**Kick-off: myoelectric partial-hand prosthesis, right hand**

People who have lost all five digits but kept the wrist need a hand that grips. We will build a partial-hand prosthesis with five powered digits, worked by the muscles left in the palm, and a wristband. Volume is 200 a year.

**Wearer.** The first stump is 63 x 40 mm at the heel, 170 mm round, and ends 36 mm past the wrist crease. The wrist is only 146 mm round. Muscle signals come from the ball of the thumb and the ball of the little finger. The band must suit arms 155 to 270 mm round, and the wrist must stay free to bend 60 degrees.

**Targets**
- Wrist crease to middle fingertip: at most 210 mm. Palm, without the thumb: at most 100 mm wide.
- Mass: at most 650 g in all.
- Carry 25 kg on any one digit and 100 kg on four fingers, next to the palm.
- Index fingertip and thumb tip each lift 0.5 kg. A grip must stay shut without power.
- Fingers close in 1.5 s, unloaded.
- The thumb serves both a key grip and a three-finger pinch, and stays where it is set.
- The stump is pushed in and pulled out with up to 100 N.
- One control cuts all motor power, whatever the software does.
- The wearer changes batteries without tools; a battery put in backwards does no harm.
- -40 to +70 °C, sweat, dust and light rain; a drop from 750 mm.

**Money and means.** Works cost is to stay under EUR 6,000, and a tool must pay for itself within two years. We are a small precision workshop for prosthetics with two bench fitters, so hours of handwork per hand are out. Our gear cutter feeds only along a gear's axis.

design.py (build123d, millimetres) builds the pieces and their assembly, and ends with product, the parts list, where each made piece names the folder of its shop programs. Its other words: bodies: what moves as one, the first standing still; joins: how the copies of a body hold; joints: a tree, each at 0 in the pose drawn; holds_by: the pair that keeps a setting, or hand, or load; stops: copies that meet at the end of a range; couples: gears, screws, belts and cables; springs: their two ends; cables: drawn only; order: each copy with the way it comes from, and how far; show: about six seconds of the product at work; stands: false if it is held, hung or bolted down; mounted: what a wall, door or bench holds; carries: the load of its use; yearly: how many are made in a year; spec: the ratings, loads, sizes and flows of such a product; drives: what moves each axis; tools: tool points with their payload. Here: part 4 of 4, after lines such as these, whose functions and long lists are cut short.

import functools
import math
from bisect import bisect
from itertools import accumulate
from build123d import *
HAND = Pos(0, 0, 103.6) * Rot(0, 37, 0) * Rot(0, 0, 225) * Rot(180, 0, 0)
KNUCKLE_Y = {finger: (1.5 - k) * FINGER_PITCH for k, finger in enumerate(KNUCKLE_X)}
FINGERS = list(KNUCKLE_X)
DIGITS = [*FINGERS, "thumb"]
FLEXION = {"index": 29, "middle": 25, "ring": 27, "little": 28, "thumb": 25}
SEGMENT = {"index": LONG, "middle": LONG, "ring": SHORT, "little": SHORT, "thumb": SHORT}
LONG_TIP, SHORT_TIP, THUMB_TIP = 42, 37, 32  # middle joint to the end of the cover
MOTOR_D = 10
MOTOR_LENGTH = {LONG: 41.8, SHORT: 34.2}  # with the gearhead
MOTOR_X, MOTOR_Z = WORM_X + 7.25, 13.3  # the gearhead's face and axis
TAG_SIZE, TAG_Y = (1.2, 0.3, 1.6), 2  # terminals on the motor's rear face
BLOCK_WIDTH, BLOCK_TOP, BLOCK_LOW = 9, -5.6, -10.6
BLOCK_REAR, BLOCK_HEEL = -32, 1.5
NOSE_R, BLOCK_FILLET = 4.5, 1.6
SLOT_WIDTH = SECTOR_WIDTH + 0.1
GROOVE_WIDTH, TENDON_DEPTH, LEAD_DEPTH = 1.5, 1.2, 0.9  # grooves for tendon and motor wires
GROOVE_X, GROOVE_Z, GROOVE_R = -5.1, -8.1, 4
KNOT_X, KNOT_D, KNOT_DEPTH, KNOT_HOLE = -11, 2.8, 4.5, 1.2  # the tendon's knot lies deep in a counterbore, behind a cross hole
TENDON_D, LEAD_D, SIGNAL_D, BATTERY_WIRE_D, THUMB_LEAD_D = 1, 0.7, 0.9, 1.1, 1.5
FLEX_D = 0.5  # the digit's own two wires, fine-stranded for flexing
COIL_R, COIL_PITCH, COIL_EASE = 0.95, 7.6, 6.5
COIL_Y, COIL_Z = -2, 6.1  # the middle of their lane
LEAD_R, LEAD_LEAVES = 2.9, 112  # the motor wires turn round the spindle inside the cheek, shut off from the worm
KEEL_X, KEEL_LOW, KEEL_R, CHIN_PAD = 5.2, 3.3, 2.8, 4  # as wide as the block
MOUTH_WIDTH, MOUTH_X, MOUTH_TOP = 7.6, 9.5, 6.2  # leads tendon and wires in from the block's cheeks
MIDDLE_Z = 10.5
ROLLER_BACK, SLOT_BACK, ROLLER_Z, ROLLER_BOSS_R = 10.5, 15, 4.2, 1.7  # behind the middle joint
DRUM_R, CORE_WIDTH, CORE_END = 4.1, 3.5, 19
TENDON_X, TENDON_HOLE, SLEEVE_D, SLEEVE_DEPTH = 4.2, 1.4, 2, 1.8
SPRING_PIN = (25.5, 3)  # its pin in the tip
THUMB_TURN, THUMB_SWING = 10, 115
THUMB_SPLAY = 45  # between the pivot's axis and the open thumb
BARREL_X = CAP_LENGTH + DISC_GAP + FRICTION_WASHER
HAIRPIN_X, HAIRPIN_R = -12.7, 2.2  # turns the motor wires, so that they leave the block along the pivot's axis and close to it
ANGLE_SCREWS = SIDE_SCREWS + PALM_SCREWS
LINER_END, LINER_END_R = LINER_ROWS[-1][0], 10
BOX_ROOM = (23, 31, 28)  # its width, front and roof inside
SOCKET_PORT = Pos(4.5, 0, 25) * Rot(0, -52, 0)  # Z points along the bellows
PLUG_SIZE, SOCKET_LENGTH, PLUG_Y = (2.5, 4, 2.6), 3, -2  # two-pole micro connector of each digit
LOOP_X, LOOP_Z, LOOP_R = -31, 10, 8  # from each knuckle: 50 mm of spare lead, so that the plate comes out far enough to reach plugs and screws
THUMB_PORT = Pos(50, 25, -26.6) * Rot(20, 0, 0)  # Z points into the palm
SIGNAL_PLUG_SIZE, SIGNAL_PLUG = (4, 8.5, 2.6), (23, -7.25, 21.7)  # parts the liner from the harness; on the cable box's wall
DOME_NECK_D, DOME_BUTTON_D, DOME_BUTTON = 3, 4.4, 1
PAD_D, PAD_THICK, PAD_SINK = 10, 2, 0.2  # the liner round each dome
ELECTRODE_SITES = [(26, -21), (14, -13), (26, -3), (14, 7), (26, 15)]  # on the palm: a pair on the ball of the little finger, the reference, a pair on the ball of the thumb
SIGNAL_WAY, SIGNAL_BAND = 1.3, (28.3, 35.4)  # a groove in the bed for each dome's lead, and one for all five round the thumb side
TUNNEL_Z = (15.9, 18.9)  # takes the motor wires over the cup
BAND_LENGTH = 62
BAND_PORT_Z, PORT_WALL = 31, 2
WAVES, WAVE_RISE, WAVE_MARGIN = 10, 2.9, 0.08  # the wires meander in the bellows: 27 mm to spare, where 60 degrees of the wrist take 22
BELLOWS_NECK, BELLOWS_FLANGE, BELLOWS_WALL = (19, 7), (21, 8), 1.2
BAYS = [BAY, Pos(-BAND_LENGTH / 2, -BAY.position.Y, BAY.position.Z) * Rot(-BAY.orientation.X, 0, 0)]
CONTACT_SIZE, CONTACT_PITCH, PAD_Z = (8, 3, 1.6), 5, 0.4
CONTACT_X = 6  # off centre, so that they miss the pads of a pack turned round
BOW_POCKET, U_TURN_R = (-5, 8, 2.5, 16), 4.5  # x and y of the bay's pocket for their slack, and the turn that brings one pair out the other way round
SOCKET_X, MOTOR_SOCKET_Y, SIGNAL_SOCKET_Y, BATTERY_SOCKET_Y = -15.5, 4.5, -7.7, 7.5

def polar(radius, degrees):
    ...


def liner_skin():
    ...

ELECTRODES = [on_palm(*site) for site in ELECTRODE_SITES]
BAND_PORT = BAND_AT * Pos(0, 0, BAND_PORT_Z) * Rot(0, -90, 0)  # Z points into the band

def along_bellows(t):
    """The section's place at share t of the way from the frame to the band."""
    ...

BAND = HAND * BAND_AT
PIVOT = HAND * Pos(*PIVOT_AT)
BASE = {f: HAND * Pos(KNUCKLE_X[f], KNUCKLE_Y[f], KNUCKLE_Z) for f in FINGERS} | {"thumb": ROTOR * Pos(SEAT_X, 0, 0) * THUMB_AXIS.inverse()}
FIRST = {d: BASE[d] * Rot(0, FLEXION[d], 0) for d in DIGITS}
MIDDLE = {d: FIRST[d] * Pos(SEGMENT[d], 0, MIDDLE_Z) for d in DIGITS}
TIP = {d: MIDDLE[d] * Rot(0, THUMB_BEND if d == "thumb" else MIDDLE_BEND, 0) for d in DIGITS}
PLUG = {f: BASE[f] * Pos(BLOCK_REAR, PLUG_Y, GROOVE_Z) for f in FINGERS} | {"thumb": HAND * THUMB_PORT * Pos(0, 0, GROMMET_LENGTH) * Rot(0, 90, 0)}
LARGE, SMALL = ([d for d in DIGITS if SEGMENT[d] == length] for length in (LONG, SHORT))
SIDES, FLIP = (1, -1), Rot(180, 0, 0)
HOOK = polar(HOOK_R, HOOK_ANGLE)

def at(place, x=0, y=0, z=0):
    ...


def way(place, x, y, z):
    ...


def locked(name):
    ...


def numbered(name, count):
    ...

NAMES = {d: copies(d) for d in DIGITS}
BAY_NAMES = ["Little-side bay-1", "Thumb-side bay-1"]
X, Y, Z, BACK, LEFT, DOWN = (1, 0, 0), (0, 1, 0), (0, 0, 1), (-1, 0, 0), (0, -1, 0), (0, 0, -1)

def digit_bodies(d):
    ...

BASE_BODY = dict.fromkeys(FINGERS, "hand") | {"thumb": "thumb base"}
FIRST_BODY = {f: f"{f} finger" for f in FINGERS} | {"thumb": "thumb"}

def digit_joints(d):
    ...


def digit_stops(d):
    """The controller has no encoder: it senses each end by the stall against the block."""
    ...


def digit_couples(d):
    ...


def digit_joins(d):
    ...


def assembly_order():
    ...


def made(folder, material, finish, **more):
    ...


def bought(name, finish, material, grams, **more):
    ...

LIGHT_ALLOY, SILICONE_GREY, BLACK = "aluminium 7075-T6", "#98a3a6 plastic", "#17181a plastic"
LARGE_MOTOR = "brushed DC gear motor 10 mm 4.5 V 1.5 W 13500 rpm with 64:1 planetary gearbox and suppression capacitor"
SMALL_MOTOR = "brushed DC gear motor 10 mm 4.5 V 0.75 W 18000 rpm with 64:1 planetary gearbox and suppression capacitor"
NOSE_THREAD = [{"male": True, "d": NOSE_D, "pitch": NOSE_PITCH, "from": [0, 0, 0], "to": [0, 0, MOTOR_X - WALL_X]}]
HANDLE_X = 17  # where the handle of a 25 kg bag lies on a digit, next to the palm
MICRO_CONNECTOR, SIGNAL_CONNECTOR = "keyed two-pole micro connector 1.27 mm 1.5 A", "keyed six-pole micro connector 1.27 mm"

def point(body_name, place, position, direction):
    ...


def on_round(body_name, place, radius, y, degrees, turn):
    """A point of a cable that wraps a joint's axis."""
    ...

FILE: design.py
def tendon(f):
    """A low-stretch braid of Vectran. From its knot in the block over the nose, under the motor, over the roller and round the drum to a sleeve, which is crimped on to set its length."""
    nose, drum, side, length = NOSE_R + TENDON_D / 2, DRUM_R + TENDON_D / 2, BLOCK_WIDTH / 2 - TENDON_DEPTH / 2, SEGMENT[f]
    base, first, tip, cheek = BASE_BODY[f], FIRST_BODY[f], f"{f} fingertip", (SLOT_WIDTH + TENDON_D) / 2
    return [point(base, BASE[f], (KNOT_X, KNOT_DEPTH - BLOCK_WIDTH / 2, GROOVE_Z), Y), point(base, BASE[f], (KNOT_X, side - 1, GROOVE_Z), Y),
            point(base, BASE[f], (KNOT_X + 1, side, GROOVE_Z), X), point(base, BASE[f], (GROOVE_X - GROOVE_R, side, GROOVE_Z), X),
            point(base, BASE[f], (GROOVE_X, side, GROOVE_Z + GROOVE_R), Z), *(on_round(base, BASE[f], nose, cheek, degrees, -1) for degrees in (180, 135, 90, 90 - FLEXION[f])),
            point(first, FIRST[f], (KEEL_X, MOUTH_WIDTH / 2 - TENDON_D / 2 - 0.3, 5.3), (1, -0.12, 0.05)), point(first, FIRST[f], (MOUTH_X, 2.6, 5.5), (1, -0.06, 0.03)),
            point(first, FIRST[f], (length - ROLLER_BACK, 1, MIDDLE_Z - drum + 0.05), (1, -0.07, 0)),
            on_round(tip, TIP[f], drum, 0, -42, 1), point(tip, TIP[f], (TENDON_X, 0, -0.8), Z), point(tip, TIP[f], (TENDON_X, 0, 1.2), Z)]


HAIRPIN = BASE["thumb"] * Pos(HAIRPIN_X, 0, GROOVE_Z - HAIRPIN_R)
THUMB_EXIT = HAIRPIN * Rot(0, THUMB_SPLAY, 0) * Pos(1.5, (LEAD_DEPTH - BLOCK_WIDTH) / 2, -HAIRPIN_R)


def on_coil(x, end, pole):
    """A point of the coil that the two wires make round each other from the keel's mouth to x = end; it narrows at both ends."""
    rise, fall = (math.sin(min(run / COIL_EASE, 1) * math.pi / 2) for run in (x - KEEL_X, end - x))
    y, z = polar(pole * (FLEX_D / 2 + (COIL_R - FLEX_D / 2) * rise * fall), 90 + 360 * (x - KEEL_X) / COIL_PITCH)
    return Vector(x, COIL_Y + y + 1.1 * (rise - fall), COIL_Z + z + 0.9 * (rise - fall))


def motor_lead(d, pole):
    """From its potted terminal on the motor along its lane in the keel, round the spindle inside the cheek and down the block's groove. Its coil is the slack for closing."""
    shift, base, first, rear = pole * FLEX_D / 2, BASE_BODY[d], FIRST_BODY[d], MOTOR_X + MOTOR_LENGTH[SEGMENT[d]]
    side, radius, corner, tag, end = (LEAD_DEPTH - BLOCK_WIDTH) / 2, LEAD_R + shift, -LEAD_R - GROOVE_R, rear + TAG_SIZE[2] - 0.1, rear - 0.6
    steps = round(6 * (end - KEEL_X) / COIL_PITCH)
    run = [point(first, FIRST[d], (tag, -pole * (TAG_Y - 0.4), MOTOR_Z), (0, -0.8 * (pole < 0), -1)), point(first, FIRST[d], (tag, -0.4 - 1.5 * shift, MOTOR_Z - MOTOR_D / 2 + 1.5), DOWN),
           *(point(first, FIRST[d], on_coil(x, end, pole), on_coil(x - 0.01, end, pole) - on_coil(x + 0.01, end, pole)) for x in (end + (KEEL_X - end) * k / steps for k in range(steps + 1))),
           on_round(base, BASE[d], radius, side, LEAD_LEAVES - FLEXION[d], 1), on_round(base, BASE[d], radius, side, 180, 1),
           point(base, BASE[d], (-radius, side, GROOVE_Z + GROOVE_R), DOWN), point(base, BASE[d], (corner, side, GROOVE_Z + shift), BACK)]
    if d == "thumb":
        return run + [on_round(base, HAIRPIN, HAIRPIN_R + shift, side, degrees, 1) for degrees in (90, 180, 270 - THUMB_SPLAY)] + [point(base, THUMB_EXIT, (0, 0, -shift), X)]
    return run + [point(base, BASE[d], (BLOCK_REAR, side, GROOVE_Z + shift), BACK)]


def thumb_lead():
    """Both wires in one sleeve, which is bonded to the block and gripped by the grommet. Its bow of 23 mm spans the 19 mm of the fully opposed thumb."""
    return [point("thumb base", THUMB_EXIT, (0, 0, 0), X), point("hand", HAND, (46.4, 29.5, -37.7), (0.8, -0.1, -0.4)), point("hand", HAND, (51.6, 26, -30.3), (-1, 0, 1)),
            point("hand", HAND * THUMB_PORT, (0, 0, 0), Z), point("hand", PLUG["thumb"], (0, 0, 0), BACK)]


def to_band(y, pin):
    """One lane from the cable box through the bellows, where it meanders, to the board's connectors."""
    steps = 2 * WAVES
    waves = [point("hand", HAND * along_bellows(WAVE_MARGIN + (1 - 2 * WAVE_MARGIN) * k / steps), (WAVE_RISE * math.sin(k * math.pi / 2), y, 0), (8 * math.cos(k * math.pi / 2), 0, 1))
             for k in range(1, steps)]
    return [point("hand", HAND * SOCKET_PORT, (0, y, -PORT_WALL - BELLOWS_WALL - 1), Z), point("hand", HAND * SOCKET_PORT, (0, y, 0), Z), *waves,
            point("hand", HAND * BAND_PORT, (0, y, 0), Z), point("hand", HAND * BAND_PORT, (0, y, PORT_WALL + BELLOWS_WALL + 1), Z), point("hand", BAND, (SOCKET_X + 2.5, pin, BAND_PORT_Z), BACK)]


def harness_lead(d, pole):
    """From the digit's socket up behind the cup and over it; a finger's makes one loop over the knuckle plate."""
    way_in = 2 * HARNESS.index(d) + (pole > 0)
    lane, start = MOTOR_LANE + way_in * (LEAD_D + 0.05), PLUG[d] * Pos(-PLUG_SIZE[0] - SOCKET_LENGTH, pole * LEAD_D / 2, 0)
    run = [point("hand", start, (0, 0, 0), BACK)]
    if d == "thumb":
        run.append(point("hand", HAND, (46.5, 13 + pole * LEAD_D / 2, 6), (-0.15, -0.3, 1)))
    else:
        y, inward = PLUG_Y + pole * LEAD_D / 2, -math.copysign(2 * LEAD_D + 0.2, KNUCKLE_Y[d])
        run += [point("hand", start, (-3, 0, 3), Z), *(on_round("hand", BASE[d] * Pos(LOOP_X, 0, LOOP_Z), LOOP_R, y + inward * k / 4, 180 - 90 * k, -1) for k in range(5))]
    if d == "little":
        run.append(point("hand", HAND, (41 + pole * LEAD_D / 2, -19, 15), (0, 1, 0.25)))
    return [*run, *(point("hand", HAND, (x, lane, TUNNEL_Z[1] - 1), BACK) for x in (LINER_END - 4, BOX_ROOM[1])), point("hand", HAND, (19, lane, 22), (-1, 0, 0.05)),
            *to_band(lane, MOTOR_SOCKET_Y - 4.5 + way_in)]


def electrode_lead(k):
    """From the dome's button along its groove and round the liner's thumb side to the plug: so long that the liner comes right out before it is unplugged."""
    lane, x, height, (_, y) = SIGNAL_PLUG[1] + k - 2, SIGNAL_BAND[1] - 0.6 - k * (SIGNAL_D + 0.05), PAD_THICK + SIGNAL_WAY - SIGNAL_D / 2 - 0.1, ELECTRODE_SITES[k]

    def on_liner(x, y, degrees, heading=None):
        spot, out = max(liner_skin().find_intersection_points(Axis((x, y, 0), ray := Vector(0, *polar(1, degrees)))), key=lambda hit: hit[0].dot(ray))
        return point("hand", HAND, spot + out * (SIGNAL_D / 2 + 0.2), heading or Vector(X).cross(out))
    turn = 4 if k in (0, 2) else 3
    run = [point("hand", HAND * ELECTRODES[k], (DOME_BUTTON_D / 2 - 0.3, 0, height), X), *([on_liner(x - turn, y, -90, X)] if k % 2 else []),
           *(on_liner(x, at_y, -90) for at_y in range(y + turn, 20, 9)), *(on_liner(x, 15, degrees) for degrees in (-50, 0, 45, 90)), on_liner(x, lane + 8, 90)]
    return [*run, point("hand", HAND, (SIGNAL_PLUG[0] + 5, lane + 0.5, SIGNAL_PLUG[2] - 3), (-1, -0.3, 1)), point("hand", HAND, (SIGNAL_PLUG[0], lane, SIGNAL_PLUG[2]), BACK)]


def signal_lead(k):
    """From the liner's socket to the board."""
    return [point("hand", HAND, (SIGNAL_PLUG[0] - 2 * SIGNAL_PLUG_SIZE[0], SIGNAL_PLUG[1] + k - 2, SIGNAL_PLUG[2]), BACK), *to_band(SIGNAL_LANE + k, SIGNAL_SOCKET_Y - 1.5 + k)]


def battery_wire(bay, side, pole):
    """Plus is the front contact of both packs. The two sockets face opposite ways, so one pair leaves its contacts by a U-turn. Their bow in the pocket is the slack for the hinge."""
    on_bay = lambda x, y, dx, dy: point("hand", BAND * bay, (x, side * y, -0.85), (dx, side * dy, 0))
    in_case = lambda y, z, degrees: point("hand", BAND, (lane - BAND_LENGTH / 2, -side * y, z), (0, side * polar(1, degrees)[0], polar(1, degrees)[1]))
    apart, y0, centre = 0.7 * pole, BOW_POCKET[2], CONTACT_X - U_TURN_R
    lane, radius = -side * apart, U_TURN_R + apart
    if side > 0:
        run = [on_bay(centre + radius, -CONTACT_SIZE[1] / 2, 0, -1), on_bay(centre + radius, -y0, 0, -1), on_bay(centre, -y0 - radius, -1, 0), on_bay(centre - radius, -y0, 0, 1), on_bay(centre - radius, 8, 0, 1)]
    else:
        run = [on_bay(centre + radius, CONTACT_SIZE[1] / 2, 0, 1), on_bay(CONTACT_X / 2 - 0.5 + apart / 4, 6 + apart, -4, 1), on_bay(lane - 1, 10.5, 0, 1)]
    return [*run, on_bay(lane, BOW_POCKET[3], 0, 1), on_bay(lane, 18, 0, 1), in_case(17.3, 25.1, 25), in_case(15.4, 27.5, 78), in_case(15.2, 28.4, 78), in_case(11.9, 31, 0),
            in_case(BATTERY_SOCKET_Y + 3.25, 31, 0)]


HARNESS, MOTOR_LANE, SIGNAL_LANE = [*FINGERS[::-1], "thumb"], 0.2, -7

# Rails: VBAT 7.4 V, 5 A from two protected 3.7 V 0.8 Ah cells in series (red and black wires to the 2-way J3 and to the middle ways of the 4-way J4), through a 5 A fuse and the
# power switch's MOSFET, which ramps up in 1.5 ms at 1.2 A, to +VM; +3V3, 150 mA from an LDO for the radio controller and the electrode amplifiers.
# The controller measures the sum and the mid point, so each pack by itself: under 3.5 V its lamp tells which is low, and under 3.3 V the hand only opens.
# Each gear motor has an H-bridge of 3.7 A peak, and two wires from J1 to its digit's plug. The bridges limit the two large motors to 1 A and the three
# small ones to 0.8 A, 4.4 A in all. For the second that a stroke takes a motor gets the whole 7.4 V, which gives its speed; a stall switches it off.
# Below 0 °C, by the processor's own thermometer, the controller holds the five motors together to 1.8 A and slows middle, ring and little finger first.
# Each pair of electrode domes has two amplifier stages, 400 to 4000 times in all, and the middle dome is their reference: five leads from J2, whose first pin takes their screens.
# The worms hold every grip without power, so there are no brakes. A push-button timer chip, with a store of its own, works the MOSFET: the power button, held for half a second,
# drops it and with it all five bridges, whatever the program does; so does the controller when its watchdog resets it.
CABLES = [*({"d": TENDON_D, "finish": "white Vectran cord", "through": tendon(f)} for f in FINGERS),
          *({"d": size, "finish": "black rubber", "through": lead(d, pole)} for d in DIGITS for lead, size in ((motor_lead, FLEX_D), (harness_lead, LEAD_D)) for pole in SIDES),
          {"d": THUMB_LEAD_D, "finish": "black rubber", "through": thumb_lead()},
          *({"d": SIGNAL_D, "finish": "grey rubber", "through": lead(k)} for k in range(len(ELECTRODES)) for lead in (electrode_lead, signal_lead)),
          *({"d": BATTERY_WIRE_D, "finish": f"{colour} rubber", "through": battery_wire(bay, side, pole)} for bay, side in zip(BAYS, SIDES) for colour, pole in (("red", 1), ("black", -1)))]

product = {
    "name": "Myoelectric partial-hand prosthesis with five powered digits and wristband",
    "yearly": 200,
    "pieces": {
        "Frame": made("frame", "PA12", "#f1f2ea plastic"),
        "Liner": made("liner", "silicone", "#6fa9a0 plastic"),
        "Electrode dome": made("electrode_dome", "stainless steel 316", "gold"),
        "Liner anchor": made("liner_anchor", LIGHT_ALLOY, "black anodised"),
        "Knuckle plate": made("knuckle_plate", LIGHT_ALLOY, "black anodised"),
        "Knuckle block": made("knuckle_block", LIGHT_ALLOY, "black anodised"),
        "Thumb block": made("thumb_block", LIGHT_ALLOY, "black anodised"),
        "Worm sector": made("worm_sector", "aluminium bronze", "bronze"),
        "Gear bracket": made("gear_bracket", "stainless steel 17-4PH", "stainless steel"),
        "Bracket foot": made("bracket_foot", LIGHT_ALLOY, "nickel"),
        "Worm bush": made("worm_bush", "phosphor bronze", "bronze"),
        "Worm": made("worm", "stainless steel 420", "stainless steel"),
        "Bevel gear": made("bevel_gear", "stainless steel 420", "stainless steel"),
        "Long housing": made("long_housing", "PA6-GF30", BLACK),
        "Short housing": made("short_housing", "PA6-GF30", BLACK),
        "Gear cap": made("gear_cap", "PA12", BLACK),
        "Tendon roller": made("tendon_roller", "phosphor bronze", "bronze"),
        "Tip core": made("tip_core", LIGHT_ALLOY, "black anodised"),
        "Long finger tip": made("long_tip", "PA12", BLACK),
        "Short finger tip": made("short_tip", "PA12", BLACK),
        "Thumb tip": made("thumb_tip", "PA12", BLACK),
        "Return spring": made("return_spring", "stainless steel 304", "stainless steel"),
        "Knuckle cover": made("knuckle_cover", "silicone", "black rubber"),
        "Thumb hood": made("thumb_hood", "silicone", "black rubber"),
        "Long finger cover": made("long_cover", "silicone", SILICONE_GREY),
        "Ring finger cover": made("ring_cover", "silicone", SILICONE_GREY),
        "Little finger cover": made("little_cover", "silicone", SILICONE_GREY),
        "Thumb cover": made("thumb_cover", "silicone", SILICONE_GREY),
        "Thumb plate": made("thumb_plate", "stainless steel 304", "stainless steel"),
        "Pivot barrel": made("pivot_barrel", LIGHT_ALLOY, "nickel"),
        "Pivot rotor": made("pivot_rotor", "stainless steel 303", "stainless steel"),
        "Pivot cap": made("pivot_cap", LIGHT_ALLOY, "nickel"),
        "Friction washer": made("friction_washer", "phosphor bronze", "bronze"),
        "Bellows": made("bellows", "silicone", "black rubber"),
        "Bellows ferrule": made("bellows_ferrule", "PA12", BLACK),
        "Band body": made("band_body", "PA12", "#26282b plastic"),
        "Little-side bay": made("little_side_bay", "PA12", "#26282b plastic"),
        "Thumb-side bay": made("thumb_side_bay", "PA12", "#26282b plastic"),
        "Band lid": made("band_lid", "PA12", "#26282b plastic"),
        "Power button": made("power_button", "silicone", "#8a9492 plastic"),
        "Controller board": made("controller_board", "FR4", "green plastic"),
        "Battery case": made("battery_case", "PA12", "#7d8a86 plastic"),
        "Battery floor": made("battery_floor", "PA12", "#7d8a86 plastic"),
        "Strap": made("strap", "PA12", BLACK),
        "Ratchet strap": made("ratchet_strap", "PA12", BLACK),
        "Buckle": made("buckle", "PA12", "#b4b4c0 plastic"),
        "Large gearmotor": bought(LARGE_MOTOR, "stainless steel", "steel", 17, threads=NOSE_THREAD),
        "Large gearmotor shaft": bought(LARGE_MOTOR, "stainless steel", "steel", 0.2),
        "Small gearmotor": bought(SMALL_MOTOR, "stainless steel", "steel", 14, threads=NOSE_THREAD),
        "Small gearmotor shaft": bought(SMALL_MOTOR, "stainless steel", "steel", 0.2),
        "Digit plug": bought(MICRO_CONNECTOR, BLACK, "PA6", 0.1),
        "Digit socket": bought(MICRO_CONNECTOR, BLACK, "PA6", 0.1),
        "Liner plug": bought(SIGNAL_CONNECTOR, BLACK, "PA6", 0.2),
        "Liner socket": bought(SIGNAL_CONNECTOR, BLACK, "PA6", 0.2),
        "Zip": bought("closed-end nylon coil zip No. 3 with locking slider, cut to length", "white plastic", "fabric", 1),
        "End pad": bought("self-adhesive silicone gel pad 18 x 2", "#6fa9a0 plastic", "silicone", 0.5),
        "Thumb grommet": bought("silicone wire seal 6 x 1.5 x 3.5", "black rubber", "silicone", 0.1),
        "Trimmer bung": bought("silicone blanking plug for a 2.5 mm hole", "black rubber", "silicone", 0.02),
        "Window seal": bought("flexible polyurethane sealant", "black rubber", "TPU", 0.03),
        "Terminal potting": bought("flexible polyurethane sealant", "black rubber", "TPU", 0.07),
        "Disc spring": bought("stainless disc spring DIN 2093 B 16 x 8.2 x 0.6, 410 N", "stainless steel", "stainless spring steel 301", 0.7),
        "Motor connector": bought("JST SH 10-way socket with keyed plug, 1 A", "white plastic", "PA6", 0.3),
        "Electrode connector": bought("JST SH 6-way socket with keyed plug", "white plastic", "PA6", 0.2),
        "Battery connector": bought("Pico-Lock 2-way socket with keyed plug, 6.5 A", BLACK, "PA6", 0.2),
        "Wide battery connector": bought("Pico-Lock 4-way socket with keyed plug, 5.5 A", BLACK, "PA6", 0.3),
        "Power switch": bought("tactile switch B3U-1000P", "stainless steel", "PA6", 0.1),
        "Light pipe": bought("light pipe 2 mm", "clear", "PC", 0.1),
        "Spring contacts": bought("two-pin spring contact block 5 A, 1.4 mm stroke, gold", "gold", "PA6", 0.2),
        "Cell": bought("lithium polymer cell 503448, 3.7 V 0.8 Ah 5 A, with protection circuit and thermistor", "aluminium", "aluminium", 16),
        "Spindle": bought("hardened stainless dowel pin ISO 8734 2.5 m6 x 16", "stainless steel", "stainless steel 420", 0.6),
        "Stop pin": bought("hardened stainless dowel pin ISO 8734 2.5 m6 x 6", "stainless steel", "stainless steel 420", 0.2),
        **{name: {"bought": size, "finish": "stainless steel"} for name, size in (("Lid screw", "ISO10642 M2x8"), ("Buckle screw", "ISO10642 M2x5"))},  # they lie on the skin
        **{locked(name): {"bought": size} for name, size in {
            "Plate": "ISO4762 M3x10", "Block": "ISO4762 M2.5x8", "Foot": "ISO4762 M2x6", "Tip": "ISO4762 M2x6", "Housing": "ISO4762 M2x12", "Gear cap": "ISO4762 M2x8",
            "Barrel": "ISO7380 M3x5", "Palm": "ISO10642 M3x8", "Anchor": "ISO10642 M3x8", "Thumb plate": "ISO7380 M3x8", "Pivot": "ISO7380 M3x20"}.items()},
        **{name: {"bought": size} for name, size in {
            "Joint pin": "ISO2338 2.5x12", "Strap pin": "ISO2338 2x40", "Bay pin": "ISO2338 2x40", "Roller pin": "ISO2338 1x8", "Fork pin": "ISO2338 1x8", "Spring pin": "ISO2338 1x8",
            "Crown screw": "TAPPING 2x8", "Thrust washer": "ISO7089 M2", "Plate washer": "ISO7089 M3", "Frame insert": "INSERT M3x6", "Lid insert": "INSERT M2x3", "Buckle insert": "INSERT M2x3"}.items()},
    },
    "bodies": {"hand": ["Frame-1"],
               "thumb base": ["Pivot rotor-1", "Stop pin-1", *numbered("Friction washer", 2), "Disc spring-1", "Pivot cap-1", "Pivot screw, thread lock-1", "Thumb block-1", "Worm sector-5", "Spindle-5"],
               **{name: members for d in DIGITS for name, members in digit_bodies(d).items()}},
    "joins": [*(join for d in DIGITS for join in digit_joins(d)), ["Stop pin-1", "Pivot rotor-1", "press"], ["Liner-1", "Frame-1", "snap"], ["Bellows-1", "Frame-1", "snap"],
              ["Thumb grommet-1", "Frame-1", "press"], ["Liner socket-1", "Frame-1", "glue"], ["Zip-1", "Liner-1", "sew"], ["End pad-1", "Liner anchor-1", "glue"],
              *([dome, "Liner-1", "snap"] for dome in numbered("Electrode dome", len(ELECTRODES))), ["Power button-1", "Band lid-1", "snap"], ["Light pipe-1", "Band lid-1", "glue"],
              *([name, "Controller board-1", "solder"] for name in ["Motor connector-1", "Electrode connector-1", "Battery connector-1", "Wide battery connector-1", "Power switch-1"]),
              *([insert, "Frame-1", "press"] for insert in numbered("Frame insert", len(ANGLE_SCREWS) + 1)),
              *(join for k, bay in enumerate(BAY_NAMES, 1) for join in (
                  [f"Lid insert-{k}", "Band lid-1", "press"], [f"Buckle insert-{k}", "Buckle-1", "press"], [f"Bellows ferrule-{k}", "Bellows-1", "press"], [f"Bay pin-{k}", "Band body-1", "glue"],
                  [f"Strap pin-{k}", bay, "glue"], [f"Spring contacts-{k}", bay, "glue"], [f"Battery floor-{k}", f"Battery case-{k}", "glue"], [f"Cell-{k}", f"Battery floor-{k}", "glue"],
                  [f"Battery case-{k}", bay, "snap"], [f"Trimmer bung-{k}", "Band body-1", "press"], [f"Window seal-{k}", "Band body-1", "glue"]))],
    "joints": [{"name": "thumb rotation", "type": "hinge", "on": "hand", "moves": "thumb base", "at": at(PIVOT, BARREL_X), "axis": way(PIVOT, *BACK),
                "range": [-THUMB_TURN, THUMB_SWING - THUMB_TURN], "holds_by": ["Friction washer-2", "Pivot barrel-1"]},
               *(joint for d in DIGITS for joint in digit_joints(d))],
    "stops": [{"joint": "thumb rotation", "at": end, "between": ["Stop pin-1", "Pivot barrel-1"]} for end in (-THUMB_TURN, THUMB_SWING - THUMB_TURN)]
             + [stop for d in DIGITS for stop in digit_stops(d)],
    "couples": [couple for d in DIGITS for couple in digit_couples(d)],
    "springs": [{"copy": NAMES[f]["Return spring"], "from": [FIRST_BODY[f], at(MIDDLE[f], HOOK[0], 0, HOOK[1])], "to": [f"{f} fingertip", at(TIP[f], SPRING_PIN[0], 0, SPRING_PIN[1])]} for f in FINGERS],
    # 1.5 and 0.8 mNm lasting, 3.1 and 1.9 mNm at the bridges' limit, through 64 x 1 x 25 at an efficiency of 20%; the worm holds the grip
    # The speeds are those without load on the packs' 7.4 V, where the motors reach 22200 and 29600 rpm, or 83 and 111 degrees a second; at their lasting 4.5 V it is 51 and 68
    "drives": [{"joint": f"{d} knuckle", "by": [NAMES[d]["Motor"], NAMES[d]["Shaft"]], "rated": 0.48 if d in LARGE else 0.26, "peak": 0.98 if d in LARGE else 0.6,
                "speed": 82 if d in LARGE else 111 if d == "thumb" else 95} for d in DIGITS],
    # The pinch pair; each lifts 4.9 N, where the index stalls at 8 N and the thumb at 10 N
    "tools": [{"on": NAMES[d]["Tip"], "at": at(TIP[d], length - 7, 0, -4), "payload_kg": 0.5} for d, length in (("index", LONG_TIP), ("thumb", THUMB_TIP))],
    "cables": CABLES,
    "order": assembly_order(),
    "show": [{"move": {f"{d} knuckle": -FLEXION[d] for d in DIGITS}, "seconds": 0.6},  # open
             {"move": {"thumb rotation": 110 - THUMB_TURN}, "seconds": 0.8},
             {"move": {f"{d} knuckle": angle - FLEXION[d] for d, angle in (("index", 53), ("middle", 54.5), ("thumb", 27))}, "seconds": 1},  # three-finger pinch
             {"move": {"ring knuckle": 60, "little knuckle": 60}, "seconds": 1.5},
             {"move": {f"{d} knuckle": -FLEXION[d] for d in DIGITS}, "seconds": 1.5},
             {"move": {"thumb rotation": 20 - THUMB_TURN}, "seconds": 0.8},
             {"move": {f"{f} knuckle": 76 - FLEXION[f] for f in FINGERS}, "seconds": 1.5},
             {"move": {"thumb knuckle": 41.5 - FLEXION["thumb"]}, "seconds": 0.6},  # key grip
             {"move": {"thumb knuckle": 0}, "seconds": 0.5},
             {"move": {f"{f} knuckle": 0 for f in FINGERS} | {"thumb rotation": 0}, "seconds": 1}],
    "carries": [{"on": [NAMES[f]["Housing"] for f in FINGERS], "newtons": 981, "way": way(HAND, *X)}],
    "stands": False,
    "mounted": ["Liner-1", "Strap-1"],  # on the wearer's hand and arm
    "spec": {"grams": 620, "volts": 7.4, "celsius": [-40, 70], "use": "held", "drop_mm": 750,
             "loads": [{"on": NAMES[d]["Housing"], "newtons": 245, "way": way(FIRST[d], *Z), "at": at(FIRST[d], HANDLE_X, 0, KEEL_LOW)} for d in ("index", "little", "thumb")]},
}
